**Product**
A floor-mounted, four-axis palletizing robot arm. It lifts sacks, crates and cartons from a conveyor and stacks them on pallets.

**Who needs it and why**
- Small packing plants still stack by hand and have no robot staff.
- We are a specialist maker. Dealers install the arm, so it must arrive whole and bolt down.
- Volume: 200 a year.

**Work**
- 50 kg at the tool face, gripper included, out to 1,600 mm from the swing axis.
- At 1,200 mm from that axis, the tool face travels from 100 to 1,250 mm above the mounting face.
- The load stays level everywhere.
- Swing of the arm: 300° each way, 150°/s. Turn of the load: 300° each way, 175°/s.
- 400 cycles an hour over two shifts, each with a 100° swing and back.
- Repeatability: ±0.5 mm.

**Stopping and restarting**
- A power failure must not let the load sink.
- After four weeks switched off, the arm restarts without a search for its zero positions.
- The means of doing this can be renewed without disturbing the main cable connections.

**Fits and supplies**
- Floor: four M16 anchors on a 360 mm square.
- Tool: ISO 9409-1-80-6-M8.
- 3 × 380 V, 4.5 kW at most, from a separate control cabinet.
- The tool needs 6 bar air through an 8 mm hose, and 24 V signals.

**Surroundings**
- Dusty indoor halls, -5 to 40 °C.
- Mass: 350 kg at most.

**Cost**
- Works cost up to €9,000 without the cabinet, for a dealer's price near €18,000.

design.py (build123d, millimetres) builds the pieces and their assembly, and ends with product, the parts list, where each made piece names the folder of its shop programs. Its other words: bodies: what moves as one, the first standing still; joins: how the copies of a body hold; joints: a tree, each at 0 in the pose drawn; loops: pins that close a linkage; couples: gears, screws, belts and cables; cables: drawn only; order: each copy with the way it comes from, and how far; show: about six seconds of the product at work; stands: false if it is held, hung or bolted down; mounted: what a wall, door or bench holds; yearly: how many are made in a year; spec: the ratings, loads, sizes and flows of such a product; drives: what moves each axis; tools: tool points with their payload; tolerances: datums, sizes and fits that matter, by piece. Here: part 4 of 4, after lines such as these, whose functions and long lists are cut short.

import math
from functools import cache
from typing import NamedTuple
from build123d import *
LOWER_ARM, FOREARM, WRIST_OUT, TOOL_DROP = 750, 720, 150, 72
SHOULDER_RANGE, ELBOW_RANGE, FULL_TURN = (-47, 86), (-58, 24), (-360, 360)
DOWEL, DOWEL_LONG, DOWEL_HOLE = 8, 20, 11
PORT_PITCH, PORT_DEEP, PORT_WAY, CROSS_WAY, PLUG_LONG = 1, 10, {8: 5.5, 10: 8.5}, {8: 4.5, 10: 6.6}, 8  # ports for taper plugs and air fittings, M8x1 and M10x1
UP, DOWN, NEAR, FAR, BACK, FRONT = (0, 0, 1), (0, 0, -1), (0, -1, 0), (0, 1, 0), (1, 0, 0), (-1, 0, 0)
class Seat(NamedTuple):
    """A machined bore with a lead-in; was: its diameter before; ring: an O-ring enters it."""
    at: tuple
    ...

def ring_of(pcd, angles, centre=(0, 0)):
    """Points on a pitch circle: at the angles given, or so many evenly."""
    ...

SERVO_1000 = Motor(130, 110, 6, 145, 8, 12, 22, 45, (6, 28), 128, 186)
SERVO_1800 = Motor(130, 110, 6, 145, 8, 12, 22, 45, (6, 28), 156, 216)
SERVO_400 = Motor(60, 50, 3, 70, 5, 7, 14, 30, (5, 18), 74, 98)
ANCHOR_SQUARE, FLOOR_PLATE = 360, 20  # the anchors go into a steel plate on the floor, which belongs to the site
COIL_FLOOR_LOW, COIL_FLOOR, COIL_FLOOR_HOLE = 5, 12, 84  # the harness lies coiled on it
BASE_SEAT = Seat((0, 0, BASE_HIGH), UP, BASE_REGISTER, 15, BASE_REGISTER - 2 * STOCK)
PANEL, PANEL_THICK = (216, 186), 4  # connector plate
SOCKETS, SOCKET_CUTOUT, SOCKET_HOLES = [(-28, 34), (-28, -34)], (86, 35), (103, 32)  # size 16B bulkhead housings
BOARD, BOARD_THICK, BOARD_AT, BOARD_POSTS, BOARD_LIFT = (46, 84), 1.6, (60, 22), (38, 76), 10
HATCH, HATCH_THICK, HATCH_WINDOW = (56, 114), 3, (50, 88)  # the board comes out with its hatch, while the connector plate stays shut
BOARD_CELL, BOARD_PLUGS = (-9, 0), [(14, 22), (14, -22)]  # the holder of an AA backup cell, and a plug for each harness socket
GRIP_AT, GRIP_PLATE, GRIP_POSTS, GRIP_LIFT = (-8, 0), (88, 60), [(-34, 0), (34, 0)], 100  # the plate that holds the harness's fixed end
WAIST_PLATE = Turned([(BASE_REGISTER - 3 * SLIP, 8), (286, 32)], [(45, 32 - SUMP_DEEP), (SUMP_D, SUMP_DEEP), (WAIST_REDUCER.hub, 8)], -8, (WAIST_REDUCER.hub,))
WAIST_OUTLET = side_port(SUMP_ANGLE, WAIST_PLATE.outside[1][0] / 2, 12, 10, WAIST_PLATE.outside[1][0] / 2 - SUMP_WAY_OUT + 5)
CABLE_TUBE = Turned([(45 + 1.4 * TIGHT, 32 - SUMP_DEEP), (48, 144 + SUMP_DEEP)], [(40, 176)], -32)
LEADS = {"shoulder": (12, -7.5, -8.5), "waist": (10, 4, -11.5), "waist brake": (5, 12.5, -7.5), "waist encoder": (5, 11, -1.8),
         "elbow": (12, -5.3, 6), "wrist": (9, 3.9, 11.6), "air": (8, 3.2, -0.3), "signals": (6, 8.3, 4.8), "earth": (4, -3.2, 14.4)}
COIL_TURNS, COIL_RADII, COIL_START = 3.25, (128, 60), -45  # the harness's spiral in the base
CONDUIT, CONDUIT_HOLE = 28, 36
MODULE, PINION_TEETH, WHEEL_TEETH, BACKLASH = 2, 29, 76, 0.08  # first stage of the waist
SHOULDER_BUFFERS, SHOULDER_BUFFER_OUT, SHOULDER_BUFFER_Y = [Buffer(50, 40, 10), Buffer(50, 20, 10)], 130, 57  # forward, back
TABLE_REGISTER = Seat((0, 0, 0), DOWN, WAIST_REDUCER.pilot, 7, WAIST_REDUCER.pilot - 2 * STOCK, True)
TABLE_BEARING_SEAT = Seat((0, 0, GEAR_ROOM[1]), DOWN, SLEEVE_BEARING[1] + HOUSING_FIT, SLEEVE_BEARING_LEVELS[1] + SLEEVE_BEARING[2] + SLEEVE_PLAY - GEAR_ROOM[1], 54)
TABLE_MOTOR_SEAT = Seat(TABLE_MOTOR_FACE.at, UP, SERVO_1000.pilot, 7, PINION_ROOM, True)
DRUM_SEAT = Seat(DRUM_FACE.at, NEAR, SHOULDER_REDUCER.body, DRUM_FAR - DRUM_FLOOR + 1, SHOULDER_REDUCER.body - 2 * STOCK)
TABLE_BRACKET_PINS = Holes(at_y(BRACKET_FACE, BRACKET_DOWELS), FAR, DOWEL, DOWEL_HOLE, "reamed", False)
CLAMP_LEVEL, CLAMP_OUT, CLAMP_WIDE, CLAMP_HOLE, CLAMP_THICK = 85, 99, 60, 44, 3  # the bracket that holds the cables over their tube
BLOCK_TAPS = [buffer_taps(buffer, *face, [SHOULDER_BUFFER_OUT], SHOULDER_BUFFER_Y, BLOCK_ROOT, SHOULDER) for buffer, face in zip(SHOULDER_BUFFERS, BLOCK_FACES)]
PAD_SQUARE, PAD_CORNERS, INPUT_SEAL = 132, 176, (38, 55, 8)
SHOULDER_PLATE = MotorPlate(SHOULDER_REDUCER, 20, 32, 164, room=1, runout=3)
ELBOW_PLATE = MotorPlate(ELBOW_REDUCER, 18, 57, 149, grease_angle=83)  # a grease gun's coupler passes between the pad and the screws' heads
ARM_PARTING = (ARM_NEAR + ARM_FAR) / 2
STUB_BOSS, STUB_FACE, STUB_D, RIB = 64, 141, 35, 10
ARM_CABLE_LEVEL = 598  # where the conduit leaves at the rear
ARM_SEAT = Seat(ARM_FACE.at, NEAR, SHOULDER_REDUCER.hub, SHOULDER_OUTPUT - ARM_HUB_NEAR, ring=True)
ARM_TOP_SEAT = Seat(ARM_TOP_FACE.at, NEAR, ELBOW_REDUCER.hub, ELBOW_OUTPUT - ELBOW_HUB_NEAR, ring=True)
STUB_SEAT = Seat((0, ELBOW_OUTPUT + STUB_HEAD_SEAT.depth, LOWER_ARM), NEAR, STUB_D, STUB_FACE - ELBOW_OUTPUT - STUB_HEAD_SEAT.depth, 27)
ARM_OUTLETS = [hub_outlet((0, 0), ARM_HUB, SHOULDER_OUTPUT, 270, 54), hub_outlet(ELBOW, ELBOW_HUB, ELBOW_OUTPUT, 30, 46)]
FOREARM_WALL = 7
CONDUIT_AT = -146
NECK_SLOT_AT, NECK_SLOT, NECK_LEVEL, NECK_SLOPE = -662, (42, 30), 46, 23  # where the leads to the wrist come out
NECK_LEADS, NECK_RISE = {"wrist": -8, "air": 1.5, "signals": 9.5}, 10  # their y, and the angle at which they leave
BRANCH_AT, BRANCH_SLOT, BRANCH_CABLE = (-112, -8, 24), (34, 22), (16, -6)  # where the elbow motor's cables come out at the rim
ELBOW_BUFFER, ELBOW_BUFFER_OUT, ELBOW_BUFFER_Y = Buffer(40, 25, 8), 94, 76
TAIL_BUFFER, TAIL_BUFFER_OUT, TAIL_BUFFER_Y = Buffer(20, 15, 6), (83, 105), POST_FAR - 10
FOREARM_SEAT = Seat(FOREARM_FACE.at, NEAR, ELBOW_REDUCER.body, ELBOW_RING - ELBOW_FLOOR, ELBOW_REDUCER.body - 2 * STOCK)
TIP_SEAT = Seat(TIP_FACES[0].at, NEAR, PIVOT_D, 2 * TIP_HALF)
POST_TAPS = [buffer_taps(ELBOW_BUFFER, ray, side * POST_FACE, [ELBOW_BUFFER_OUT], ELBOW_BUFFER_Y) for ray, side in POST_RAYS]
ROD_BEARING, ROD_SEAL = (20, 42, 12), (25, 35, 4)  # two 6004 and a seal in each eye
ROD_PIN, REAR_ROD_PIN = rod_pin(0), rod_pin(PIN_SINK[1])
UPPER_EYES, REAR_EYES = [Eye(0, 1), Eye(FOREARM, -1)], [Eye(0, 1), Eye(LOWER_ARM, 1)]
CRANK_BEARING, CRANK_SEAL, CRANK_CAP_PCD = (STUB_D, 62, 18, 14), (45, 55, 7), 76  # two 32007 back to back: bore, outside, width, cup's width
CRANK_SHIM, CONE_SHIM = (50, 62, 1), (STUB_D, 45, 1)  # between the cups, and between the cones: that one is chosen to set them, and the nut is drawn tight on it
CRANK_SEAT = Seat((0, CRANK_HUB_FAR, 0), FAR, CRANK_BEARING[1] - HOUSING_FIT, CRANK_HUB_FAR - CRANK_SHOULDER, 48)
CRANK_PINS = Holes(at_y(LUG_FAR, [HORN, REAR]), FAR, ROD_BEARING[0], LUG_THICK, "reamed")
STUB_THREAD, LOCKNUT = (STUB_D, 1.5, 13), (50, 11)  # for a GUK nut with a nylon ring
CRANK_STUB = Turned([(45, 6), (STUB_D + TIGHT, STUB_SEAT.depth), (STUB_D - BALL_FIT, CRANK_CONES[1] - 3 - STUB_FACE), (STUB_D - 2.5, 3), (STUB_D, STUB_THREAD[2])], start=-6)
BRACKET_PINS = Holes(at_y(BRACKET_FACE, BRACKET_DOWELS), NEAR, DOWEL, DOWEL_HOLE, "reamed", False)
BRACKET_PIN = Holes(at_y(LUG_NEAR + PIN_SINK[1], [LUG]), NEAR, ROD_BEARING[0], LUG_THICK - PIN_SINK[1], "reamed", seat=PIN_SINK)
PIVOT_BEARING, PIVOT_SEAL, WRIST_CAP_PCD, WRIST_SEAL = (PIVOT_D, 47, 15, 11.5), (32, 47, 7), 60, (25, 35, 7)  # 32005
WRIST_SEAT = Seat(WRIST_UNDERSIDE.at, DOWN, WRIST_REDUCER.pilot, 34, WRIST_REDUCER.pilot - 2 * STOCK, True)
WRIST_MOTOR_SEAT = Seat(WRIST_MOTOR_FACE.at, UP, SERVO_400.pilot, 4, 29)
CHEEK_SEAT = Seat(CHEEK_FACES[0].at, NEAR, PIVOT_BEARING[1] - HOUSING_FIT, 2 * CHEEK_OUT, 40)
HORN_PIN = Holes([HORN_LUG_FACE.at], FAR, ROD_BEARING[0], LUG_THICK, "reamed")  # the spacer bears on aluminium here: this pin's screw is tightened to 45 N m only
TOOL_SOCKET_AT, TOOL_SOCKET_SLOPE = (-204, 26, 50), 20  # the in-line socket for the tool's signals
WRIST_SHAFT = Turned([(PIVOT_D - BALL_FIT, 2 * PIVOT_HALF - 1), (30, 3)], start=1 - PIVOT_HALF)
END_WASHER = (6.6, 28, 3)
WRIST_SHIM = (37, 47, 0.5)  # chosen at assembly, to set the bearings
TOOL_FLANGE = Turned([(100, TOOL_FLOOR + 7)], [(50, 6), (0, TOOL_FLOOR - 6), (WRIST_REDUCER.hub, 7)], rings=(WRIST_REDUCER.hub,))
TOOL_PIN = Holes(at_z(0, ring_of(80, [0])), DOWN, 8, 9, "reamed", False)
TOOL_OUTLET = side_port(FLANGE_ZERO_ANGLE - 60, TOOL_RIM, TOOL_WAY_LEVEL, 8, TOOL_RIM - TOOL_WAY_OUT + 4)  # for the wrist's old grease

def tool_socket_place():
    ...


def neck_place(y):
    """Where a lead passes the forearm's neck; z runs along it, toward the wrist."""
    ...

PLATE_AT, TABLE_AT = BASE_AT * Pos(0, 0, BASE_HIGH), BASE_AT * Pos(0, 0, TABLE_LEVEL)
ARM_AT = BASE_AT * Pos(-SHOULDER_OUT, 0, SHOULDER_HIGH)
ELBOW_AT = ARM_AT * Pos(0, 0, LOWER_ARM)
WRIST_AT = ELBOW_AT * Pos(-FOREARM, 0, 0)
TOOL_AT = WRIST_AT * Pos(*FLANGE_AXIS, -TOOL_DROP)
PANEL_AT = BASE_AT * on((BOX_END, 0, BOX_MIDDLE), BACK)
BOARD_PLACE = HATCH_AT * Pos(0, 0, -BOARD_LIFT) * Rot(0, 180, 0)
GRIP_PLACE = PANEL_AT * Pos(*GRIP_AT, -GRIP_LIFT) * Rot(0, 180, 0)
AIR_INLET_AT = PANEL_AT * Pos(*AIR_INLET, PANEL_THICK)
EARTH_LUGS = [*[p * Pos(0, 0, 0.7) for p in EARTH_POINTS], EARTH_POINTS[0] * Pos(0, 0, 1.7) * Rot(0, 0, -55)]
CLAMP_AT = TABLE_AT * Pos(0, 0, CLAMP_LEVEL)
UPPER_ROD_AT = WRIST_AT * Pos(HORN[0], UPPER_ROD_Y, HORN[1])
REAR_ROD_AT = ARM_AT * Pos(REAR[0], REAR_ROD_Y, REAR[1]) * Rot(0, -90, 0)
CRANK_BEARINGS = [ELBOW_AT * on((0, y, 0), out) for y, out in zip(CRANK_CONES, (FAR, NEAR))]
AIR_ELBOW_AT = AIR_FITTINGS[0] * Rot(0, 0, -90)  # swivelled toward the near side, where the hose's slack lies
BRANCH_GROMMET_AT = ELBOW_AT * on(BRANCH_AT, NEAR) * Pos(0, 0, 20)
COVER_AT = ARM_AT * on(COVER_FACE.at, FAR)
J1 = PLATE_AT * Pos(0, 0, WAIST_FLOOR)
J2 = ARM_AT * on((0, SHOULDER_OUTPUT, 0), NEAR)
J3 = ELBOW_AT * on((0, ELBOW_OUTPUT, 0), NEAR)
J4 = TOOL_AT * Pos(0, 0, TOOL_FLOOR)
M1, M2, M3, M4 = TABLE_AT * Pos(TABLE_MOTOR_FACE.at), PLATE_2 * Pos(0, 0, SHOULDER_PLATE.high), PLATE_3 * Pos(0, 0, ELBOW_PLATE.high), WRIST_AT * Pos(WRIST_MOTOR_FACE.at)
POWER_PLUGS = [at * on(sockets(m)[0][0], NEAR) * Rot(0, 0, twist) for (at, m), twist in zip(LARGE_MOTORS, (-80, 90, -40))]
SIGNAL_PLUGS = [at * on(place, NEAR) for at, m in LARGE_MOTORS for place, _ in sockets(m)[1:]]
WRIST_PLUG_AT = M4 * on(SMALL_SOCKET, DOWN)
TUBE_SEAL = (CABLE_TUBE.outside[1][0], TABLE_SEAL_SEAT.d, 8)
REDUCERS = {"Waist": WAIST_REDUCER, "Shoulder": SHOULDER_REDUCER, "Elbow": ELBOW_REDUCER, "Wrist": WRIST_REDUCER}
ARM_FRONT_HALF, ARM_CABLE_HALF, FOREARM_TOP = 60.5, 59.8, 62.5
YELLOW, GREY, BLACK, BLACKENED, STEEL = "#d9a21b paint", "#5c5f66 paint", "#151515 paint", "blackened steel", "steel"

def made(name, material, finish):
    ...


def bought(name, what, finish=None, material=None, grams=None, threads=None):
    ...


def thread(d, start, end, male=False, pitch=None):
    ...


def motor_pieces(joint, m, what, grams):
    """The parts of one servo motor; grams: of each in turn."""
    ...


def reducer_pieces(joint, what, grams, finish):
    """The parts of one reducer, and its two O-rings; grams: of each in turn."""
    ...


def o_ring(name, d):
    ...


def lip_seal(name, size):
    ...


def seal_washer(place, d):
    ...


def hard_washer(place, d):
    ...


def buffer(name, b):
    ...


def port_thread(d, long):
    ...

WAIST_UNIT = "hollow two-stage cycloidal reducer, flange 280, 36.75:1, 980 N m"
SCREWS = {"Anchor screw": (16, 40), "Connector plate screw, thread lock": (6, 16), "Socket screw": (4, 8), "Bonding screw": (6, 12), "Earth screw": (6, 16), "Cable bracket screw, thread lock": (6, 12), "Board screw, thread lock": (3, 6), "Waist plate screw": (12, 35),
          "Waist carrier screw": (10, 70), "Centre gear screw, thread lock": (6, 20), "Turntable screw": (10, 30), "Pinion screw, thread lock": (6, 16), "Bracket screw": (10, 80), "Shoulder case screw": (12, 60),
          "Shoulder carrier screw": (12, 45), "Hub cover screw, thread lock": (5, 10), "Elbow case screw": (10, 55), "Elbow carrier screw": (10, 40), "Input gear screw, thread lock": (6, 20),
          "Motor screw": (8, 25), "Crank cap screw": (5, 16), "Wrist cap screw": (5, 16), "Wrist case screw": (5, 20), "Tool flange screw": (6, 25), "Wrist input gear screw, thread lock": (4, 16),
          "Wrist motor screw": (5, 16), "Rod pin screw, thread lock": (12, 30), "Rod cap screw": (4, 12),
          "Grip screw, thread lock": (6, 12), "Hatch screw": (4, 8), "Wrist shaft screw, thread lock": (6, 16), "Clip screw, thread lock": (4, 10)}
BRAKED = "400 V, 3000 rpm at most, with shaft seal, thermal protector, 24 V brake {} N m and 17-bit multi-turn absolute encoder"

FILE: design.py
PIECES = {
    **made("Base", "cast iron", GREY), **made("Waist plate", "steel C45", GREY), **made("Cable tube", "steel C45", BLACKENED),
    **made("Connector plate", "mild steel S235", GREY), **made("Cable bracket", "mild steel S235", BLACK), **made("Battery board", "FR4", "green plastic"),
    **made("Battery hatch", "mild steel S235", GREY), **made("Grip plate", "mild steel S235", BLACK),
    **made("Turntable", "ductile iron", YELLOW), **made("Rod bracket", "ductile iron", YELLOW),
    **made("Centre gear", "case-hardening steel 16MnCr5", STEEL), **made("Waist pinion", "case-hardening steel 16MnCr5", STEEL),
    **made("Shoulder motor plate", "steel C45", YELLOW), **made("Elbow motor plate", "steel C45", YELLOW),
    **made("Lower arm", "ductile iron", YELLOW), **made("Hub cover", "mild steel S235", "#3a3a3c paint"), **made("Forearm", "ductile iron", YELLOW),
    **made("Crank", "ductile iron", YELLOW), **made("Crank stub", "alloy steel 42CrMo4", STEEL), **made("Crank spacer", "steel C45", STEEL), **made("Crank cap", "steel C45", YELLOW),
    **made("Rear rod pin", "alloy steel 42CrMo4", STEEL), **made("Upper rod", "ductile iron", YELLOW), **made("Rear rod", "ductile iron", YELLOW),
    **made("Rod pin", "alloy steel 42CrMo4", STEEL), **made("Rod spacer", "steel C45", BLACKENED), **made("Rod cap", "steel C45", YELLOW),
    **made("Wrist body", "aluminium A356", YELLOW), **made("Wrist shaft", "alloy steel 42CrMo4", STEEL), **made("Wrist spacer", "steel C45", STEEL), **made("Wrist cap", "steel C45", YELLOW),
    **made("Tool flange", "steel C45", "brass"),
    **motor_pieces("Waist", SERVO_1000, "AC servo motor, 130 frame, 1.0 kW 6.4 N m, " + BRAKED.format(12), (2000, 3000, 2300, 130, 90, 80, 1400)),
    **motor_pieces("Shoulder", SERVO_1800, "AC servo motor, 130 frame, 1.8 kW 11.5 N m, " + BRAKED.format(20), (2300, 4300, 3100, 130, 90, 80, 1500)),
    **motor_pieces("Elbow", SERVO_1000, "AC servo motor, 130 frame, 1.0 kW 6.4 N m, " + BRAKED.format(12), (2000, 3000, 2300, 130, 90, 80, 1400)),
    **motor_pieces("Wrist", SERVO_400, "AC servo motor, 60 frame, 0.4 kW 1.27 N m, 400 V, 3000 rpm, with shaft seal, thermal protector and 17-bit multi-turn absolute encoder", (400, 520, 390, 14, 9, 8)),
    **reducer_pieces("Waist", WAIST_UNIT, (11500, 6000, 880, 880, 240, 280, 1050), "#2e2a29 paint"),
    **bought("Waist reducer centre bearing inner ring", WAIST_UNIT, STEEL, "steel", 40), **bought("Waist reducer centre bearing outer ring", WAIST_UNIT, STEEL, "steel", 65),
    **reducer_pieces("Shoulder", "two-stage cycloidal reducer, flange 238, 156:1, 1600 N m", (5500, 7500, 1350, 1350, 370, 400, 390), BLACKENED),
    **reducer_pieces("Elbow", "two-stage cycloidal reducer, flange 192, 161:1, 1000 N m", (3700, 4300, 750, 750, 230, 260, 390), BLACKENED),
    **reducer_pieces("Wrist", "two-stage cycloidal reducer, flange 124, 81:1, 167 N m", (800, 1200, 190, 190, 50, 55, 110), "brass"),
    **{name: {"bought": "ISO4762 M{}x{}".format(*size), "finish": BLACKENED} for name, size in SCREWS.items()},
    **bought("Anchor washer", "ISO7089 M16", "zinc steel"), **bought("Earth washer", "ISO7089 M6", "zinc steel"),
    **bought("Earth nut", "ISO4032 M6", "zinc steel"), **bought("Earth lock washer", "toothed lock washer DIN 6797 A6.4", "zinc steel", "steel"),
    **bought("Hatch lock washer", "toothed lock washer DIN 6797 A4.3", "zinc steel", "steel"),
    **bought("Earth lug", "ring terminal DIN 46234 6-6", "nickel", "copper"), **bought("Clocking pin", f"diamond dowel pin {DOWEL}x{DOWEL_LONG}, hardened and ground", STEEL, "steel"),
    **bought("Cable clamp", f"strain-relief cable clamp insert {CLAMP_HOLE} for nine leads", "black rubber", "rubber EPDM"),
    **bought("Wrist plug", "keyed hybrid motor plug M10x1, power and encoder, 630 V 6 A", "black plastic", "PA6", threads=[thread(10, (0, 0, 0), (0, 0, 8), pitch=1)]),
    **bought("Tube bush", f"push-in polyurethane cable bush for a bore of {CABLE_TUBE.inside[0][0]}", "black rubber", "TPU"),
    **bought("Neck grommet", "slit oval strain-relief grommet {}x{} for three leads".format(*NECK_SLOT), "black rubber", "rubber EPDM"),
    **bought("Grip post", f"hexagon standoff M6x{GRIP_LIFT}, female at both ends", "zinc steel", "steel", threads=[thread(6, (0, 0, 0), (0, 0, 12)), thread(6, (0, 0, GRIP_LIFT), (0, 0, GRIP_LIFT - 12))]),
    **bought("Air inlet", "bulkhead push-in union M16x1 for hose 8, 10 bar", "nickel", "brass", threads=port_thread(16, 26)),
    **bought("Air inlet nut", "lock nut M16x1", "nickel", "brass", threads=[thread(16, (0, 0, 0), (0, 0, 4), pitch=PORT_PITCH)]),
    **bought("Air elbow", "swivelling push-in elbow M10x1 taper for hose 8, 10 bar", "nickel", "brass", threads=port_thread(10, PORT_DEEP - 2)),
    **bought("Air outlet", "push-in fitting M10x1 taper for hose 8, 10 bar", "nickel", "brass", threads=port_thread(10, PORT_DEEP - 2)),
    **bought("Tool socket", "keyed in-line socket M12, 8 poles, 30 V 2 A", "nickel", "brass", 40), **bought("Socket clip", "spring clip 15 on a foot", BLACKENED, "spring steel"),
    **{name: {"bought": "shaft end washer {}x{}x{}".format(*END_WASHER), "finish": BLACKENED, "material": "steel"} for name in ("Pinion washer", "Wrist shaft washer")},
    **bought("Rod pin washer", "heavy washer DIN 7349 13x30x6", BLACKENED, "steel"),
    **bought("Dowel", f"ISO2338 {DOWEL}x{DOWEL_LONG}"),
    **bought("Drain plug, thread sealant", "taper plug DIN 906 M10x1", BLACKENED, "steel", threads=port_thread(10, PLUG_LONG)),
    **bought("Wrist drain plug, thread sealant", "taper plug DIN 906 M8x1", BLACKENED, "steel", threads=port_thread(8, PLUG_LONG)),
    **bought("Grease nipple", "grease nipple DIN 71412 A M6", "zinc steel", "steel", threads=[thread(6, (0, 0, 0), (0, 0, -5), True)]),
    **bought("Motor key", "parallel key DIN 6885 A 6x6x28", STEEL, "steel"), **bought("Wrist motor key", "parallel key DIN 6885 A 5x5x18", STEEL, "steel"),
    **bought("Crank locknut", "self-locking shaft nut GUK M35x1.5 with a nylon ring", "zinc steel", "steel", threads=[thread(STUB_D, (0, 0, 0), (0, 0, LOCKNUT[1]), pitch=STUB_THREAD[1])]),
    **bought("Centre gear bearing inner ring", "ball bearing 61812 60x78x10", STEEL, "steel", 40), **bought("Centre gear bearing outer ring", "ball bearing 61812 60x78x10", STEEL, "steel", 65),
    **bought("Rod bearing inner ring", "BEARING 6004"), **bought("Rod bearing outer ring", "BEARING 6004"),
    **bought("Crank bearing cone", "tapered roller bearing 32007 35x62x18", STEEL, "steel", 150), **bought("Crank bearing cup", "tapered roller bearing 32007 35x62x18", STEEL, "steel", 75),
    **bought("Wrist bearing cone", "tapered roller bearing 32005 25x47x15", STEEL, "steel", 75), **bought("Wrist bearing cup", "tapered roller bearing 32005 25x47x15", STEEL, "steel", 40),
    **lip_seal("Cable tube seal", TUBE_SEAL), **lip_seal("Input seal", INPUT_SEAL), **lip_seal("Crank seal", CRANK_SEAL), **lip_seal("Wrist pivot seal", PIVOT_SEAL),
    **lip_seal("Wrist input seal", WRIST_SEAL), **o_ring("Motor O-ring", SERVO_1000.pilot),
    **lip_seal("Rod seal", ROD_SEAL),
    **hard_washer("Shoulder", 12), **hard_washer("Elbow", 10), **seal_washer("Input gear", 6), **seal_washer("Wrist gear", 4),
    **bought("Crank shim", "shim ring DIN 988 {}x{}x{}".format(*CRANK_SHIM), STEEL, "steel"), **bought("Wrist shim", "shim ring DIN 988 {}x{}x{}".format(*WRIST_SHIM), STEEL, "steel"),
    **bought("Cone shim", "shim ring DIN 988 {}x{}x{}".format(*CONE_SHIM), STEEL, "steel"),
    **buffer("Forward", SHOULDER_BUFFERS[0]), **buffer("Backward", SHOULDER_BUFFERS[1]), **buffer("Elbow", ELBOW_BUFFER), **buffer("Crank", TAIL_BUFFER),
    **bought("Branch grommet", "oval strain-relief grommet {}x{} for a sleeve of {}".format(*BRANCH_SLOT, BRANCH_CABLE[0]), "black rubber", "rubber EPDM"),
    **bought("Side plug", "rubber blanking plug 45", "black rubber", "rubber EPDM"), **bought("Front plug", "rubber blanking plug 30", "black rubber", "rubber EPDM"),
    **bought("Forearm plug", "rubber blanking plug 27", "black rubber", "rubber EPDM"), **bought("Conduit grommet", f"strain-relief grommet {CONDUIT_HOLE} for conduit {CONDUIT}", "black rubber", "rubber EPDM"),
    **bought("Harness socket", "heavy-duty bulkhead connector 16B, 32 poles, keyed, 500 V 16 A", "#8a8d90 paint", "aluminium", 240),
    **bought("Power plug", "keyed angled motor plug M17, 4 poles, 630 V 20 A", BLACK, "aluminium", 120, [thread(17, (0, 0, 0), (0, 0, 12), pitch=1)]),
    **bought("Signal plug", "keyed round plug M12 for brake or encoder", "nickel", "brass", 45, [thread(12, (0, 0, 0), (0, 0, 12), pitch=1)]),
    **bought("Board standoff", "hexagon standoff M3x10, male and female", "brass", "brass", threads=[thread(3, (0, 0, 0), (0, 0, -HATCH_THICK), True), thread(3, (0, 0, BOARD_LIFT), (0, 0, BOARD_LIFT - 7))]),
}


def c(name, first=1, last=None):
    """The names of copies first to last."""
    return [f"{name}-{k}" for k in range(first, (last or first) + 1)]


def ones(*names):
    return [f"{name}-1" for name in names]


def motor_fixed(joint):
    return ones(*(f"{joint} motor {part}" for part in ["housing", "stator", "front bearing", "rear bearing", "encoder"] + ["brake"] * (joint != "Wrist")))


def case_side(joint):
    return ones(f"{joint} reducer case", f"{joint} reducer seal") + c(f"{joint} reducer main bearing", 1, 2)


def carrier_side(joint):
    return ones(f"{joint} reducer carrier", f"{joint} reducer first disc", f"{joint} reducer second disc") + c(f"{joint} reducer crankshaft", 1, 3)


def large_motor(joint, k):
    return motor_fixed(joint) + c("Motor O-ring", k) + c("Motor screw", 4 * k - 3, 4 * k) + c("Power plug", k) + c("Signal plug", 2 * k - 1, 2 * k)


def eye_outer(k):
    return c("Rod bearing outer ring", 2 * k - 1, 2 * k) + c("Rod seal", k) + c("Rod cap", k) + c("Rod cap screw", 6 * k - 5, 6 * k) + c("Grease nipple", 3 + k)


def pin(k):
    return c("Rod pin", k) if k < 3 else c("Rear rod pin", k - 2)


def eye_inner(k):
    return c("Rod bearing inner ring", 2 * k - 1, 2 * k) + c("Rod spacer", k) + pin(k) + c("Rod pin washer", k) + c("Rod pin screw, thread lock", k)


BODIES = {
    "base": ones("Base", "Waist plate", "Cable tube", "Waist carrier O-ring", "Waist reducer centre bearing outer ring") + carrier_side("Waist"),
    "turntable": ones("Turntable", "Waist case O-ring", "Centre gear bearing outer ring", "Cable tube seal", "Rod bracket", "Shoulder case O-ring", "Shoulder motor plate", "Input seal")
    + case_side("Waist") + case_side("Shoulder") + large_motor("Waist", 1) + large_motor("Shoulder", 2) + c("Turntable screw", 1, 12) + c("Bracket screw", 1, 4) + c("Shoulder case screw", 1, 12)
    + ones("Forward buffer", "Backward buffer") + c("Clocking pin", 2) + c("Dowel", 1, 2) + ones("Cable bracket", "Cable clamp") + c("Cable bracket screw, thread lock", 1, 2)
    + c("Grease nipple", 1, 2) + eye_inner(3),
    "centre gear": ones("Waist input gear", "Centre gear", "Centre gear bearing inner ring", "Waist reducer centre bearing inner ring") + c("Centre gear screw, thread lock", 1, 6),
    "waist rotor": ones("Waist motor rotor", "Motor key", "Waist pinion", "Pinion washer", "Pinion screw, thread lock"),

    "shoulder rotor": ones("Shoulder motor rotor", "Shoulder input gear", "Input gear seal washer", "Input gear screw, thread lock") + c("Motor key", 2),
    "lower arm": ones("Lower arm", "Shoulder carrier O-ring", "Elbow carrier O-ring", "Hub cover", "Front plug", "Crank stub", "Crank spacer", "Cone shim", "Crank locknut")
    + carrier_side("Shoulder") + carrier_side("Elbow") + c("Shoulder carrier screw", 1, 12) + c("Elbow carrier screw", 1, 9) + c("Hub cover screw, thread lock", 1, 6) + c("Side plug", 1, 4)
    + c("Conduit grommet", 2, 3) + c("Crank bearing cone", 1, 2) + c("Clocking pin", 3, 4)
    + c("Shoulder carrier washer", 1, 12) + c("Elbow carrier washer", 1, 9) + c("Earth lock washer", 2) + c("Earth lug", 2) + ones("Bonding screw") + c("Drain plug, thread sealant", 2, 3),
    "forearm": ones("Forearm", "Elbow case O-ring", "Elbow motor plate", "Conduit grommet", "Branch grommet", "Wrist shaft") + case_side("Elbow") + large_motor("Elbow", 3) + c("Elbow case screw", 1, 12)
    + c("Input seal", 2) + c("Forearm plug", 1, 2) + c("Elbow buffer", 1, 2) + c("Crank buffer", 1, 4) + c("Wrist spacer", 1, 2) + c("Wrist bearing cone", 1, 2) + c("Grease nipple", 8)
    + ones("Neck grommet", "Wrist shaft washer", "Wrist shaft screw, thread lock"),
    "elbow rotor": ones("Elbow motor rotor", "Elbow input gear") + c("Input gear seal washer", 2) + c("Input gear screw, thread lock", 2) + c("Motor key", 3),
    "crank": ones("Crank", "Crank seal", "Crank shim", "Crank cap") + c("Crank bearing cup", 1, 2) + c("Crank cap screw", 1, 6) + eye_inner(2) + eye_inner(4),
    "rear rod": ones("Rear rod") + eye_outer(3) + eye_outer(4),
    "upper rod": ones("Upper rod") + eye_outer(1) + eye_outer(2),
    "wrist": ones("Wrist body", "Wrist case O-ring", "Wrist input seal") + case_side("Wrist") + motor_fixed("Wrist") + c("Wrist pivot seal", 1, 2) + c("Wrist bearing cup", 1, 2) + c("Wrist shim", 1, 2) + c("Wrist cap", 1, 2)
    + c("Wrist cap screw", 1, 12) + c("Wrist case screw", 1, 12) + c("Wrist motor screw", 1, 4) + c("Grease nipple", 3) + eye_inner(1)
    + ones("Wrist plug", "Wrist drain plug, thread sealant", "Air elbow", "Air outlet", "Socket clip", "Clip screw, thread lock", "Tool socket"),
    "wrist rotor": ones("Wrist motor rotor", "Wrist motor key", "Wrist input gear", "Wrist gear seal washer", "Wrist input gear screw, thread lock"),
    "flange": ones("Tool flange", "Wrist carrier O-ring") + carrier_side("Wrist") + c("Wrist drain plug, thread sealant", 2) + c("Tool flange screw", 1, 6) + c("Clocking pin", 5),
}


def pressed(copies, *seats):
    return [[copy, seat, "press"] for copy in copies for seat in seats]


JOINS = [
    *pressed(ones("Cable tube"), "Waist plate-1"), *pressed(ones("Cable tube seal"), "Turntable-1"), *pressed(c("Tube bush", 1, 2), "Cable tube-1"),
    *pressed(ones("Centre gear bearing inner ring"), "Waist input gear-1"), *pressed(c("Input seal", 1), "Shoulder motor plate-1"), *pressed(c("Input seal", 2), "Elbow motor plate-1"),
    *pressed(ones("Crank stub"), "Lower arm-1"), *pressed(ones("Crank seal") + c("Crank bearing cup", 1, 2), "Crank-1"),
    ["Tool socket-1", "Socket clip-1", "clamp"], *pressed(c("Wrist pivot seal", 1, 2) + c("Wrist bearing cup", 1, 2) + ones("Wrist input seal"), "Wrist body-1"),
    *pressed(c("Rod bearing outer ring", 1, 4) + c("Rod seal", 1, 2), "Upper rod-1"), *pressed(c("Rod bearing outer ring", 5, 8) + c("Rod seal", 3, 4), "Rear rod-1"),
    *[join for k in range(1, 5) for join in pressed(c("Rod bearing inner ring", 2 * k - 1, 2 * k), *pin(k))],
    *pressed(c("Clocking pin", 1), "Base-1"), *pressed(c("Clocking pin", 2), "Turntable-1"), *pressed(c("Clocking pin", 3, 4), "Lower arm-1"), *pressed(c("Clocking pin", 5), "Tool flange-1"),
    *pressed(c("Dowel", 1, 2), "Rod bracket-1"),
    *pressed(c("Side plug", 1, 4) + ones("Front plug") + c("Conduit grommet", 3), "Lower arm-1"), *pressed(c("Conduit grommet", 2), "Hub cover-1"), *pressed(ones("Cable clamp"), "Cable bracket-1"),
    *pressed(c("Forearm plug", 1, 2) + ones("Conduit grommet", "Branch grommet", "Neck grommet"), "Forearm-1"), *pressed(c("Cable clamp", 2), "Grip plate-1"),
]


def point(frame, at=(0, 0, 0)):
    return [round(v, 3) for v in (frame * Pos(at)).position]


def hinge(name, on_body, moves, frame, axis, **more):
    return {"name": name, "type": "hinge", "on": on_body, "moves": moves, "at": point(frame), "axis": list(axis), **more}


# The controller also limits shoulder and elbow together: the forearm stays between 27 degrees above level and 101 below. Beyond that the crank's tail
# meets its buffers, at SLOPE_STOPS, so the shoulder has its whole range only with the elbow let down by 17. The waist has no stop, as it turns more than once.
JOINTS = [
    hinge("waist", "base", "turntable", J1, UP, range=FULL_TURN),
    hinge("shoulder", "turntable", "lower arm", J2, NEAR, range=SHOULDER_RANGE, after={"elbow": -17}),
    hinge("elbow", "lower arm", "forearm", J3, FAR, range=ELBOW_RANGE),
    hinge("wrist pivot", "forearm", "wrist", WRIST_AT, FAR),
    hinge("flange", "wrist", "flange", J4, UP, range=FULL_TURN),
    hinge("crank", "lower arm", "crank", CRANK_BEARINGS[0], FAR),
    hinge("rear rod", "turntable", "rear rod", REAR_ROD_AT, FAR),
    hinge("upper rod", "crank", "upper rod", UPPER_ROD_AT * Pos(FOREARM, 0, 0), FAR),
    hinge("centre gear", "turntable", "centre gear", TABLE_AT, UP),
    hinge("waist rotor", "turntable", "waist rotor", M1, UP),
    hinge("shoulder rotor", "turntable", "shoulder rotor", M2, NEAR),
    hinge("elbow rotor", "forearm", "elbow rotor", M3, FAR),
    hinge("wrist rotor", "wrist", "wrist rotor", M4, UP),
]
LOOPS = [{"between": ["rear rod", "crank"], "at": point(REAR_ROD_AT, (LOWER_ARM, 0, 0)), "axis": FAR}, {"between": ["upper rod", "wrist"], "at": point(UPPER_ROD_AT), "axis": FAR}]


def geared(follows, drive, joint, sense):
    return {"follows": follows, "drive": drive, "ratio": sense * REDUCERS[joint].ratio, "between": ones(f"{joint} input gear", f"{joint} reducer crankshaft"), "unit": True}


COUPLES = [geared("centre gear", "waist", "Waist", -1), geared("shoulder rotor", "shoulder", "Shoulder", 1), geared("elbow rotor", "elbow", "Elbow", -1), geared("wrist rotor", "flange", "Wrist", 1),
           {"follows": "waist rotor", "drive": "centre gear", "ratio": -WHEEL_TEETH / PINION_TEETH, "between": ones("Waist pinion", "Centre gear")}]


def drive(joint, motor, rated, peak, speed, brake=True):
    """Torques are the motor's, times the ratio, at 85% efficiency; peaks end at what the reducer bears."""
    return {"joint": joint, "by": ones(f"{motor} motor stator", f"{motor} motor rotor"), "rated": rated, "peak": peak, "speed": speed, "brake": brake}


# ---------------------------------------------------------------- Order of assembly
def put(copies, way, travel=80):
    return {"put": copies, "from": list(way), "travel": travel}


def group(name, first, steps, way, travel):
    """Built aside on first, then put in as one."""
    return [{"group": name, "steps": [{"put": first}, *steps]}, put(["@" + name], way, travel)]


def against(way):
    return tuple(-v for v in way)


def reducer_steps(joint, way, travel, more=()):
    """way: the side it comes from; up: toward the motor."""
    up = UP if joint in ("Waist", "Wrist") else NEAR
    return group(f"{joint} reducer", case_side(joint) + carrier_side(joint) + list(more), [put(ones(f"{joint} case O-ring"), up, 20), put(ones(f"{joint} carrier O-ring"), against(up), 20)], way, travel)


def motor_steps(joint, k, way, on_shaft):
    return [*group(f"{joint} motor", motor_fixed(joint) + ones(f"{joint} motor rotor"),
                   [put(c("Motor O-ring", k), against(way), 60), put(c("Motor key", k), BACK, 20), *[put(copy, against(way)) for copy in on_shaft]], way, 160),
            put(c("Motor screw", 4 * k - 3, 4 * k), way, 260), put(c("Power plug", k) + c("Signal plug", 2 * k - 1, 2 * k), NEAR if k == 1 else DOWN, 30)]


def eye_bearings(k, way):
    """The pin stands on its head while it takes both bearings; then they are pressed into the eye by their outer rings."""
    bearings = [put(c("Rod bearing inner ring", j) + c("Rod bearing outer ring", j), against(way)) for j in (2 * k, 2 * k - 1)]
    return group(f"rod pin {k}", pin(k), bearings, way, 80) + [put(c(part, k), against(way), 50) for part in ("Rod seal", "Rod spacer")]


def eye_steps(k, way):
    return [put(c("Rod pin washer", k), against(way), 15), put(c("Rod pin screw, thread lock", k), against(way), 35), put(c("Rod cap", k), way, 20),
            put(c("Rod cap screw", 6 * k - 5, 6 * k) + c("Grease nipple", 3 + k), way, 20)]


def cheek_bearing(k, way):
    return [put(c("Wrist spacer", k), way, 40), put(c("Wrist bearing cone", k) + c("Wrist bearing cup", k), way, 40)]


def cheek_cap(k, way):
    return [put(c("Wrist shim", k), way, 40), put(c("Wrist cap", k), way, 40), put(c("Wrist cap screw", 6 * k - 5, 6 * k), way, 40)]


ORDER = [
    {"put": ones("Base")}, put(c("Anchor washer", 1, 4) + c("Clocking pin", 1), UP, 30), put(c("Anchor screw", 1, 4), UP, 60),
    *group("waist plate", ones("Waist plate"), [put(ones("Cable tube"), UP, 50), put(c("Tube bush", 1), DOWN, 20), put(c("Drain plug, thread sealant", 1), WAIST_OUTLET[0].out, 20)], UP, 50), put(c("Waist plate screw", 1, 12), UP),
    *reducer_steps("Waist", UP, 170, ones("Waist reducer centre bearing inner ring", "Waist reducer centre bearing outer ring")), put(c("Waist carrier screw", 1, 9), UP, 100),
    # On the bench, the sleeve takes its gear, and stands on the press's anvil for its upper bearing
    *group("centre gear", ones("Waist input gear"), [put(ones("Centre gear"), UP), put(c("Centre gear screw, thread lock", 1, 6), UP),
                                                     put(ones("Centre gear bearing inner ring", "Centre gear bearing outer ring"), UP)], UP, 150),
    *group("turntable", ones("Turntable"), [put(ones("Cable tube seal") + c("Clocking pin", 2), DOWN), put(ones("Forward buffer"), BLOCK_TAPS[0].out, 20), put(ones("Backward buffer"), BLOCK_TAPS[1].out, 20)], UP, 100),
    put(c("Turntable screw", 1, 12) + c("Grease nipple", 1) + c("Tube bush", 2), UP, 40),
    *motor_steps("Waist", 1, UP, [ones("Waist pinion"), ones("Pinion washer"), ones("Pinion screw, thread lock")]),
    put(ones("Cable bracket"), UP, 30), put(c("Cable bracket screw, thread lock", 1, 2) + ones("Cable clamp"), UP, 30),
    *group("rod bracket", ones("Rod bracket"), [put(c("Dowel", 1, 2), NEAR, 30)], FAR, 80), put(c("Bracket screw", 1, 4), FAR, 100),
    *reducer_steps("Shoulder", NEAR, 150), *group("shoulder motor plate", ones("Shoulder motor plate"), [put(c("Input seal", 1), FAR, 40)], NEAR, 80),
    put(c("Shoulder case screw", 1, 12) + c("Grease nipple", 2), NEAR, 110),
    *group("lower arm", ones("Lower arm"), [put(ones("Crank stub") + c("Clocking pin", 3, 4), NEAR, 170), *[put(c("Drain plug, thread sealant", k), holes[0].out, 20) for k, holes in enumerate(ARM_OUTLETS, 2)]], FAR, 40),
    put(c("Shoulder carrier washer", 1, 12) + c("Earth lock washer", 2), FAR), put(c("Earth lug", 2), FAR), put(c("Shoulder carrier screw", 1, 12) + ones("Bonding screw"), FAR, 120),
    *motor_steps("Shoulder", 2, NEAR, [ones("Shoulder input gear"), c("Input gear seal washer", 1), c("Input gear screw, thread lock", 1)]),
    *group("forearm", ones("Forearm"), [*reducer_steps("Elbow", NEAR, 120), *group("elbow motor plate", ones("Elbow motor plate"), [put(c("Input seal", 2), FAR, 60)], NEAR, 50),
                                        put(c("Elbow case screw", 1, 12) + c("Grease nipple", 8), NEAR, 90), put(ones("Neck grommet"), UP, 25),
                                        *[put(c("Elbow buffer", k) + c("Crank buffer", 2 * k - 1, 2 * k), taps.out, 20) for k, taps in enumerate(POST_TAPS, 1)],
                                        put(ones("Forearm plug", "Branch grommet"), NEAR, 25), put(c("Forearm plug", 2), FAR, 20)], NEAR, 130),
    put(c("Elbow carrier washer", 1, 9), FAR), put(c("Elbow carrier screw", 1, 9), FAR, 120),
    *motor_steps("Elbow", 3, NEAR, [ones("Elbow input gear"), c("Input gear seal washer", 2), c("Input gear screw, thread lock", 2)]),
    *group("wrist", ones("Wrist body"), [
        put(ones("Wrist input seal"), DOWN), *reducer_steps("Wrist", DOWN, 60), put(c("Wrist case screw", 1, 12), DOWN, 40),
        *group("tool flange", ones("Tool flange"), [put(c("Clocking pin", 5), UP, 30), put(c("Wrist drain plug, thread sealant", 2), TOOL_OUTLET[0].out, 20)], DOWN, 30),
        put(c("Tool flange screw", 1, 6), DOWN, 50), put(c("Grease nipple", 3) + ones("Air outlet") + c("Wrist pivot seal", 2), FAR, 40), put(ones("Wrist drain plug, thread sealant", "Wrist pivot seal"), NEAR, 40),
        put(ones("Air elbow", "Socket clip"), UP, 12), put(ones("Clip screw, thread lock"), UP, 12), put(ones("Tool socket"), Vector(NEAR).rotate(Axis.X, TOOL_SOCKET_SLOPE), 30)], FRONT, 90),
    *cheek_bearing(1, NEAR), *cheek_bearing(2, FAR), put(ones("Wrist shaft"), NEAR, 130), put(ones("Wrist shaft washer"), FAR, 20), put(ones("Wrist shaft screw, thread lock"), FAR, 30),
    *cheek_cap(1, NEAR), *cheek_cap(2, FAR),
    # The upper rod's pins point opposite ways: one slides into the wrist's horn, then the crank slides onto the other and onto its stub
    *group("upper rod", ones("Upper rod"), eye_bearings(1, FAR) + eye_bearings(2, NEAR), FAR, 60), *eye_steps(1, FAR),
    put(ones("Crank spacer"), FAR),
    *group("crank", ones("Crank"), [put(ones("Crank seal"), FAR, 60), put(ones("Crank bearing cone", "Crank bearing cup"), FAR, 60), put(ones("Crank shim", "Cone shim"), FAR, 60),
                                    put(c("Crank bearing cone", 2) + c("Crank bearing cup", 2), FAR, 60)], FAR, 70),
    put(ones("Crank locknut"), FAR, 30), put(ones("Crank cap"), FAR, 30), put(c("Crank cap screw", 1, 6), FAR, 30), *eye_steps(2, NEAR),
    *group("wrist motor", motor_fixed("Wrist") + ones("Wrist motor rotor"), [put(ones("Wrist motor key"), BACK, 20),
                                                                           put(ones("Wrist input gear"), DOWN), put(ones("Wrist gear seal washer"), DOWN), put(ones("Wrist input gear screw, thread lock"), DOWN)], UP, 130),
    put(c("Wrist motor screw", 1, 4), UP, 130), put(ones("Wrist plug"), DOWN, 12),
    *group("rear rod", ones("Rear rod"), eye_bearings(3, FAR) + eye_bearings(4, FAR), FAR, 60), *eye_steps(3, FAR), *eye_steps(4, FAR),
    put(ones("Hub cover"), FAR, 20), put(c("Hub cover screw, thread lock", 1, 6) + c("Conduit grommet", 2) + c("Side plug", 2) + c("Side plug", 4), FAR, 20), put(c("Side plug", 1) + c("Side plug", 3), NEAR, 15),
    put(ones("Front plug"), FRONT, 20), put(c("Conduit grommet", 3), BACK, 20), put(c("Conduit grommet", 1), UP, 20),
    put(c("Earth lock washer", 3), BACK, 30), put(c("Earth lug", 3), BACK, 30), put(c("Bonding screw", 2), BACK, 40),
    *group("connector plate", ones("Connector plate"), [
        put(c("Harness socket", 1, 2) + ones("Earth washer", "Air inlet"), BACK, 40), put(c("Socket screw", 1, 8) + ones("Earth screw"), BACK, 50),
        *[put([copy], FRONT, 30) for copy in ("Earth lock washer-1", "Earth lug-1", "Earth lug-4", "Earth nut-1", "Air inlet nut-1")],
        *group("grip", ones("Grip plate"), [put(c("Grip post", 1, 2), BACK, 20), put(c("Grip screw, thread lock", 1, 2) + c("Cable clamp", 2), FRONT, 20)], FRONT, 30),
        put(c("Grip screw, thread lock", 3, 4), BACK, 40)], BACK, 130),
    put(c("Connector plate screw, thread lock", 1, 6), BACK, 30),
    *group("battery hatch", ones("Battery hatch"), [put(c("Board standoff", 1, 4), FRONT, 20), put(ones("Battery board"), FRONT, 20), put(c("Board screw, thread lock", 1, 4), FRONT, 20)], BACK, 50),
    put(c("Hatch lock washer", 1, 2), BACK, 30), put(c("Hatch screw", 1, 2), BACK, 30),
]


# ---------------------------------------------------------------- Harness
def cable(d, finish, *way):
    """way: the name of a body, then the points that lie on it; a point may carry its direction."""
    through = []
    for item in way:
        if isinstance(item, str):
            body = item
        else:
            at, heading = item if len(item) == 2 else (item, None)
            through.append([body, list(at), heading])
    for before, here, after in zip([through[0], *through], through, [*through[1:], through[-1]]):
        legs = [Vector(b[1]) - Vector(a[1]) for a, b in ((before, here), (here, after)) if a is not b]
        heading = Vector(here[2]) if here[2] else sum((leg / leg.length**2 for leg in legs), Vector())
        here[2] = [round(v, 3) for v in heading.normalized()]
    return {"d": d, "finish": finish, "through": through}


def into(plug, at, way):
    """A cable's end in a plug's gland."""
    return point(plug, at), tuple((plug * Pos(way)).position - plug.position)


POWER_ENDS = [into(plug, (0, -70, 76), FAR) for plug in POWER_PLUGS]
SIGNAL_ENDS = [into(plug, (0, 0, 47), DOWN) for plug in SIGNAL_PLUGS]
SOCKET_BACKS = [(point(PANEL_AT, (*p, PANEL_THICK - 14)), FRONT) for p in SOCKETS]
SHEATH, GREY_SHEATH, HOSE, EARTH = "black rubber", "#a9abb0 plastic", "#c9ccd0 plastic", "#7fae1e plastic"
SHOULDER_SLEEVE_END, ELBOW_SLEEVE_END = (-92, -152, 392), (-303, -82, 1235)
HUB_ENTRY, ARM_EXIT = point(COVER_AT), point(ARM_AT, (ARM_CABLE_HALF, ARM_PARTING, ARM_CABLE_LEVEL))
FOREARM_ENTRY, BRANCH = point(ELBOW_AT, (CONDUIT_AT, 0, FOREARM_TOP - FOREARM_WALL)), point(BRANCH_GROMMET_AT, (BRANCH_CABLE[1], 0, 0))
ARM_LEADS = {"elbow": SHEATH, "wrist": SHEATH, "air": HOSE, "signals": GREY_SHEATH}
CONDUIT_OFF = 6  # from the waist's axis


def beside(at, *shift):
    return [a + b for a, b in zip(at, shift)]


def in_conduit(name):
    """A lead's place in the conduit, from its middle."""
    return LEADS[name][1], LEADS[name][2] - CONDUIT_OFF


def up_the_waist(name, start):
    """From the connector plate through the base's clamp, round the spiral, in which the leads stand one on another, and up the tube to the turntable's clamp."""
    (d, x, y), (outer, inner), steps = LEADS[name], COIL_RADII, round(6 * COIL_TURNS)
    below = sorted(LEADS, key=lambda lead: LEADS[lead][0])
    level = FLOOR_PLATE + COIL_FLOOR + d / 2 + sum(LEADS[lead][0] + 0.5 for lead in below[:below.index(name)]) + 0.5
    grip, last = point(GRIP_PLACE, (x, y, CLAMP_THICK)), COIL_START - 60 * steps
    on_coil = lambda r, angle, z: (*ring_of(2 * r, [angle])[0], z)
    coil = [on_coil(outer + (inner - outer) * k / steps, COIL_START - 60 * k, level + (grip[2] - level) * max(0.45 - 0.3 * k, 0)) for k in range(steps + 1)]
    coil[2] = (coil[2], on_coil(1, COIL_START - 2 * 60 - 93, 0))
    mouth = point(J1, (x, y, CABLE_TUBE.start - 4))
    rise = [(*beside(on_coil(r, last - turn, 0), share * x, share * y)[:2], level + share * (mouth[2] - level)) for r, turn, share in ((57, 75, 0), (51, 119, 0.1), (45, 152, 0.35))]
    rise[0] = (rise[0], on_coil(1, last - 75 - 94, 0))
    return ["base", (start, FRONT), (beside(grip, 9, 0, 0), FRONT), (grip, FRONT), *coil, *rise, (mouth, UP), "turntable", (point(CLAMP_AT, (x, y, CLAMP_THICK + 4)), UP)]


def pole(socket, across):
    return beside(SOCKET_BACKS[socket][0], 0, across, 0)


def up_the_arm(name):
    u, v = in_conduit(name)
    return ["lower arm", (beside(HUB_ENTRY, v, 0, u), NEAR), (beside(HUB_ENTRY, v, -40, 45 + u), UP), (beside(HUB_ENTRY, v, -40, 130), UP), (beside(ARM_EXIT, u - 70, v, -250), UP),
            (beside(ARM_EXIT, u - 66, v, -56 - u), UP), (beside(ARM_EXIT, -10, v, -u), BACK), (beside(ARM_EXIT, 0, v, -u), BACK)]


def along_the_forearm(name):
    """From the conduit's end to the grommet in the neck."""
    y, neck = NECK_LEADS[name], ELBOW_AT * neck_place(NECK_LEADS[name])
    return ["forearm", (beside(FOREARM_ENTRY, -3, 0.8 * y, 0), DOWN), (-385, y, 1357 + y), (-425, y, 1338 + y / 2), (-500, y, 1334), (-680, y, 1344), (-800, y, 1364),
            into(neck, (0, 0, -22), UP), into(neck, (0, 0, 22), UP)]


# Electrics. Drives, contactors and the safety relay stand in the cabinet, which is left out; its two cables plug into the harness sockets.
# Rails: 3 x 380 V, 4.5 kW, 8 A from the mains to the four drives; 24 V, 4 A from the cabinet's supply for the brakes, and 24 V, 2 A for the tool; 5 V, 0.15 A from each drive for its encoder;
#   3.6 V, 0.2 mA from the lithium cell on the battery board, which keeps the encoders' turn counts: one lead to the upper socket for waist and shoulder, one to the lower for elbow and wrist.
# Waist motor (3 A, 9 A peak), its brake (0.8 A) and encoder: drive 1, brake output 1; upper socket, then a lead to each of its three plugs.
# Shoulder motor (5 A, 14 A peak), its brake (0.9 A) and encoder: drive 2, brake output 2; upper socket, 12 hybrid lead, whose three tails end in the plugs.
# Elbow motor (3 A, 9 A peak), its brake (0.8 A) and encoder: drive 3, brake output 3; lower socket, 12 hybrid lead through both conduits and a 16 sleeve, three tails.
# Wrist motor (1.4 A, 4.2 A peak) and encoder: drive 4; lower socket, 9 hybrid lead through both conduits and the forearm to its plug.
# Tool: 24 V and six inputs and outputs of the cabinet; lower socket, 6 lead to the socket on the wrist. Air: 6 bar from the inlet on the connector plate, 8 hose to the wrist's outlet.
# Each lead runs from socket to plug without a splice; its crimped contacts are drawn through first, and the plug's shell goes on after.
# Motor cores are 1 mm2 (10 A lasting), the wrist's 0.75, the brakes' 0.5; encoder pairs are shielded; the plugs bear 6 to 20 A. The drives limit each motor's current.
# Earth: the stud on the connector plate; a wire from it to the base; an earth core in each motor's lead, which bonds the link that the motor is bolted to; and a wire to the lower arm.
# The waist's full turn each way winds and unwinds the spiral in the base like a clock spring: 2.3 m of each lead lie free between the two clamps, 160 degrees a metre.
# Stop: the buttons on cabinet and pendant open a two-channel safety relay, which drops the drives' contactors and the 24 V of the brakes, so that these close.
CABLES = [
    # Waist motor
    cable(10, SHEATH, *up_the_waist("waist", pole(0, 4)), (0, -34, 458), (-17, -81, 468), (-18, -133, 456), POWER_ENDS[0]),
    cable(5, GREY_SHEATH, *up_the_waist("waist brake", pole(0, -14)), (14, -28, 448), (14, -90, 446), (30, -160, 447), (75, -188, 470), (103, -168, 496), SIGNAL_ENDS[0]),
    cable(5, GREY_SHEATH, *up_the_waist("waist encoder", pole(0, -6)), (10, -24, 468), (8, -90, 454), (32, -172, 443), (92, -196, 498), (105, -196, 548), (105, -160, 563), SIGNAL_ENDS[1]),
    # The arm's leads up the waist, then in a conduit that enters the hub of the lower arm on its axis, and only twists there
    *[cable(LEADS[name][0], ARM_LEADS[name], *up_the_waist(name, pole(1, across))) for name, across in (("elbow", 19), ("wrist", 6), ("signals", -4))],
    cable(LEADS["air"][0], HOSE, *up_the_waist("air", point(AIR_INLET_AT, (0, 0, -24)))), cable(LEADS["earth"][0], EARTH, *up_the_waist("earth", pole(1, 29))),
    cable(CONDUIT, SHEATH, "turntable", (point(CLAMP_AT, (0, CONDUIT_OFF, CLAMP_THICK + 4)), UP), (-13, 29, 477), ((-46, 86, 504), (-0.5, 0.87, 0)), ((-58, 132, 504), FAR), ((-58, 156, 504), FAR),
          (-82, 221, 517), (-139, 247, 547), (-196, 221, 577), "lower arm", (beside(HUB_ENTRY, 0, 19, 0), NEAR), (HUB_ENTRY, NEAR)),
    # Shoulder motor
    cable(12, SHEATH, *up_the_waist("shoulder", pole(0, 18)), (-16, -32, 460), (-52, -82, 478), (-120, -108, 484), (-190, -120, 484), (-229, -130, 440), (-204, -136, 384), (-148, -142, 356),
          (SHOULDER_SLEEVE_END, (0.3, -0.2, 0.93))),
    cable(10, SHEATH, "turntable", (SHOULDER_SLEEVE_END, (0.3, -0.2, 0.93)), POWER_ENDS[1]),
    cable(5, GREY_SHEATH, "turntable", (SHOULDER_SLEEVE_END, (0.3, -0.2, 0.93)), (-112, -176, 416), (-170, -200, 412), (-218, -203, 412), (-232, -202, 435), SIGNAL_ENDS[2]),
    cable(5, SHEATH, "turntable", (SHOULDER_SLEEVE_END, (0.3, -0.2, 0.93)), (-110, -186, 424), (-170, -232, 440), (-214, -262, 464), SIGNAL_ENDS[3]),
    # Up the lower arm
    *[cable(LEADS[name][0], look, *up_the_arm(name)) for name, look in ARM_LEADS.items()],
    # Over the elbow, with a loop behind it that is taken up as the forearm goes down
    cable(CONDUIT, SHEATH, "lower arm", (ARM_EXIT, BACK), (-68, 99, 1171), (-2, 101, 1180), (60, 95, 1238), "forearm", (58, 77, 1322), (7, 56, 1377), (-67, 38, 1408), (-128, 19, 1444),
          (-190, 3, 1474), (-255, 0, 1482), (-322, 0, 1460), (FOREARM_ENTRY, (-0.2, 0, -1))),
    # Elbow motor
    cable(12, SHEATH, "forearm", (beside(FOREARM_ENTRY, 5, 3, 0), (0.3, 0, -1)), (BRANCH, (0.15, -1, -0.1))),
    cable(BRANCH_CABLE[0], SHEATH, "forearm", (BRANCH, NEAR), (-336, -72, 1340), (-320, -86, 1283), (ELBOW_SLEEVE_END, (0.25, 0, -0.97))),
    cable(10, SHEATH, "forearm", (ELBOW_SLEEVE_END, (0.25, 0, -0.97)), POWER_ENDS[2]),
    cable(5, SHEATH, "forearm", (ELBOW_SLEEVE_END, (0.25, 0, -0.97)), (-288, -92, 1178), (-255, -135, 1163), (-228, -176, 1166), SIGNAL_ENDS[4]),
    cable(5, SHEATH, "forearm", (ELBOW_SLEEVE_END, (0.25, 0, -0.97)), (-292, -96, 1176), (-258, -150, 1160), (-232, -215, 1170), (-221, -247, 1205), SIGNAL_ENDS[5]),
    # Through the forearm to the wrist; their slack lies in bows on the wrist, which are drawn out as the forearm goes up
    cable(LEADS["wrist"][0], SHEATH, *along_the_forearm("wrist"), (-945, -21, 1380), "wrist", (-996, -47, 1372), (-1032, -38, 1375), into(WRIST_PLUG_AT, (0, 0, 20), DOWN)),
    cable(LEADS["air"][0], HOSE, *along_the_forearm("air"), (-945, -10, 1379), "wrist", (-995, -35, 1366), (-1027, -20, 1370), into(AIR_ELBOW_AT, (18, 0, 14), FRONT)),
    cable(LEADS["signals"][0], GREY_SHEATH, *along_the_forearm("signals"), (-945, 19, 1378), "wrist", (-996, 56, 1380), (-1057, 63, 1365), (-1122, 51, 1396),
          into(WRIST_AT * tool_socket_place(), (0, 0, 4), UP)),
    # Battery board: a lead to each harness socket, with slack for taking out its hatch; and earth
    *[cable(4, GREY_SHEATH, "base", (point(BOARD_PLACE, (*plug, 9)), FRONT), beside(point(BOARD_PLACE, (*plug, 9)), -60, -4, 4), beside(pole(socket, 33), -62, 8, dz), (beside(pole(socket, 33), 0, 0, dz), BACK))
      for socket, (plug, dz) in enumerate(zip(BOARD_PLUGS, (6, -8)))],
    cable(4, EARTH, "base", into(EARTH_LUGS[0], (-14, 0, 3), FRONT), (272, 66, 100), (252, 42, 102), (252, 14, 101), (beside(pole(1, 35), 0, 0, 8), BACK)),
    cable(4, EARTH, "base", into(EARTH_LUGS[3], (-14, 0, 3), FRONT), (272, 40, 88), (268, 10, 92), (270, -22, 92), (275, -44, 94), into(EARTH_LUGS[2], (-14, 0, 3), BACK)),
    cable(4, EARTH, "lower arm", into(EARTH_LUGS[1], (-14, 0, 3), FRONT), beside(HUB_ENTRY, -30, -44, -14), beside(HUB_ENTRY, -16, -23, -11), (beside(HUB_ENTRY, 2, 0, -7), FAR)),
]


def fit(seat, size="H7"):
    """A seat's band, and where its axis may lie."""
    return {"at": [a - o * min(seat.depth / 2, 4) for a, o in zip(seat.at, seat.out)], "d": seat.d, "size": size, "position": 0.08 if seat.d <= 100 else 0.12, "ra": 1.6}


def bored(piece, *steps):
    """The bands of these inside steps of a turned piece."""
    ends = [piece.start + sum(length for _, length in piece.inside[:k + 1]) for k in steps]
    return [fit(Seat((0, 0, end), UP, *piece.inside[k])) | {"position": 0.03} for k, end in zip(steps, ends)]


def pinned(holes, position=0.08):
    return [fit(Seat(at, holes.out, holes.d, holes.depth)) | {"position": position} for at in holes.at]


def shaft(piece, k, size, ra=1.6):
    """The band of an outside step of a turned piece."""
    d, long = piece.outside[k]
    return {"at": [d / 2, 0, piece.start + sum(length for _, length in piece.outside[:k]) + long / 2], "size": size, "ra": ra}


def drawing(*seats, ground=None):
    """The bands on a piece's drawing: of its seats, or of the ground steps (the piece, their numbers) of a shaft."""
    features = [fit(seat) if isinstance(seat, Seat) else seat for seat in seats]
    return {"general": "ISO 2768-mK", "features": features + [shaft(ground[0], k, "js5", 0.4) for k in (ground[1:] if ground else ())]}


TOLERANCES = {
    "Base": drawing(BASE_SEAT), "Turntable": drawing(TABLE_REGISTER, fit(TABLE_BEARING_SEAT, "JS7"), TABLE_MOTOR_SEAT, DRUM_SEAT, *pinned(TABLE_BRACKET_PINS)),
    "Waist plate": drawing(*bored(WAIST_PLATE, 0, 2), shaft(WAIST_PLATE, 0, "h7")), "Cable tube": drawing(shaft(CABLE_TUBE, 0, "js7"), shaft(CABLE_TUBE, 1, "h9", 0.8)),
    "Shoulder motor plate": drawing(*bored(SHOULDER_PLATE.turned, 0, 2, 4)), "Elbow motor plate": drawing(*bored(ELBOW_PLATE.turned, 0, 2, 4)),
    "Lower arm": drawing(ARM_SEAT, ARM_TOP_SEAT, STUB_SEAT), "Forearm": drawing(FOREARM_SEAT, TIP_SEAT), "Crank": drawing(fit(CRANK_SEAT, "JS7"), *pinned(CRANK_PINS)),
    "Rod bracket": drawing(*pinned(BRACKET_PIN), *pinned(BRACKET_PINS)), "Wrist body": drawing(WRIST_SEAT, WRIST_MOTOR_SEAT, fit(CHEEK_SEAT, "JS7"), *pinned(HORN_PIN)),
    "Tool flange": drawing(*bored(TOOL_FLANGE, 0, 2), shaft(TOOL_FLANGE, 0, "h8") | {"position": 0.03}, *pinned(TOOL_PIN)),
    **{name: drawing(*[fit(eye.seat, "JS7") | {"position": 0.2} for eye in eyes]) for name, eyes in (("Upper rod", UPPER_EYES), ("Rear rod", REAR_EYES))},
    "Crank stub": drawing(ground=(CRANK_STUB, 1, 2)), "Wrist shaft": drawing(ground=(WRIST_SHAFT, 0)),
    "Rod pin": drawing(ground=(ROD_PIN, 0, 1)), "Rear rod pin": drawing(ground=(REAR_ROD_PIN, 0, 1)),
}

product = {
    "name": "Four-axis palletizing robot arm",
    "yearly": 200,
    "pieces": PIECES,
    "bodies": BODIES,
    "joins": JOINS,
    "joints": JOINTS,
    "loops": LOOPS,
    "couples": COUPLES,
    "drives": [drive("waist", "Waist", 520, 1570, 173), drive("shoulder", "Shoulder", 1500, 3800, 113), drive("elbow", "Elbow", 870, 2400, 110), drive("flange", "Wrist", 85, 250, 197, False)],
    "tools": [{"on": "Tool flange-1", "at": point(TOOL_AT), "payload_kg": 50}],
    "cables": CABLES,
    "order": ORDER,
    # One cycle: down to the conveyor, up, round to the pallet while the load is turned, down, and back
    "show": [{"move": {"shoulder": 42, "elbow": 10}, "seconds": 0.9}, {"move": {"shoulder": -14, "elbow": -12}, "seconds": 0.9},
             {"move": {"waist": 100, "flange": -190}, "seconds": 1.6}, {"move": {"shoulder": 30, "elbow": -22}, "seconds": 0.8},
             {"move": {"shoulder": 0, "elbow": 0}, "seconds": 0.7}, {"move": {"waist": 0, "flange": 0}, "seconds": 1.6}],
    "tolerances": TOLERANCES,
    "stands": False,
    "mounted": ones("Base") + c("Anchor screw", 1, 4),
    "spec": {"grams": 300000, "volts": 380, "watts": 4500, "celsius": [-5, 40], "mates": [["Tool flange-1", "PCD 80"], ["Base-1", f"holes {ANCHOR_SQUARE}"]]},
}
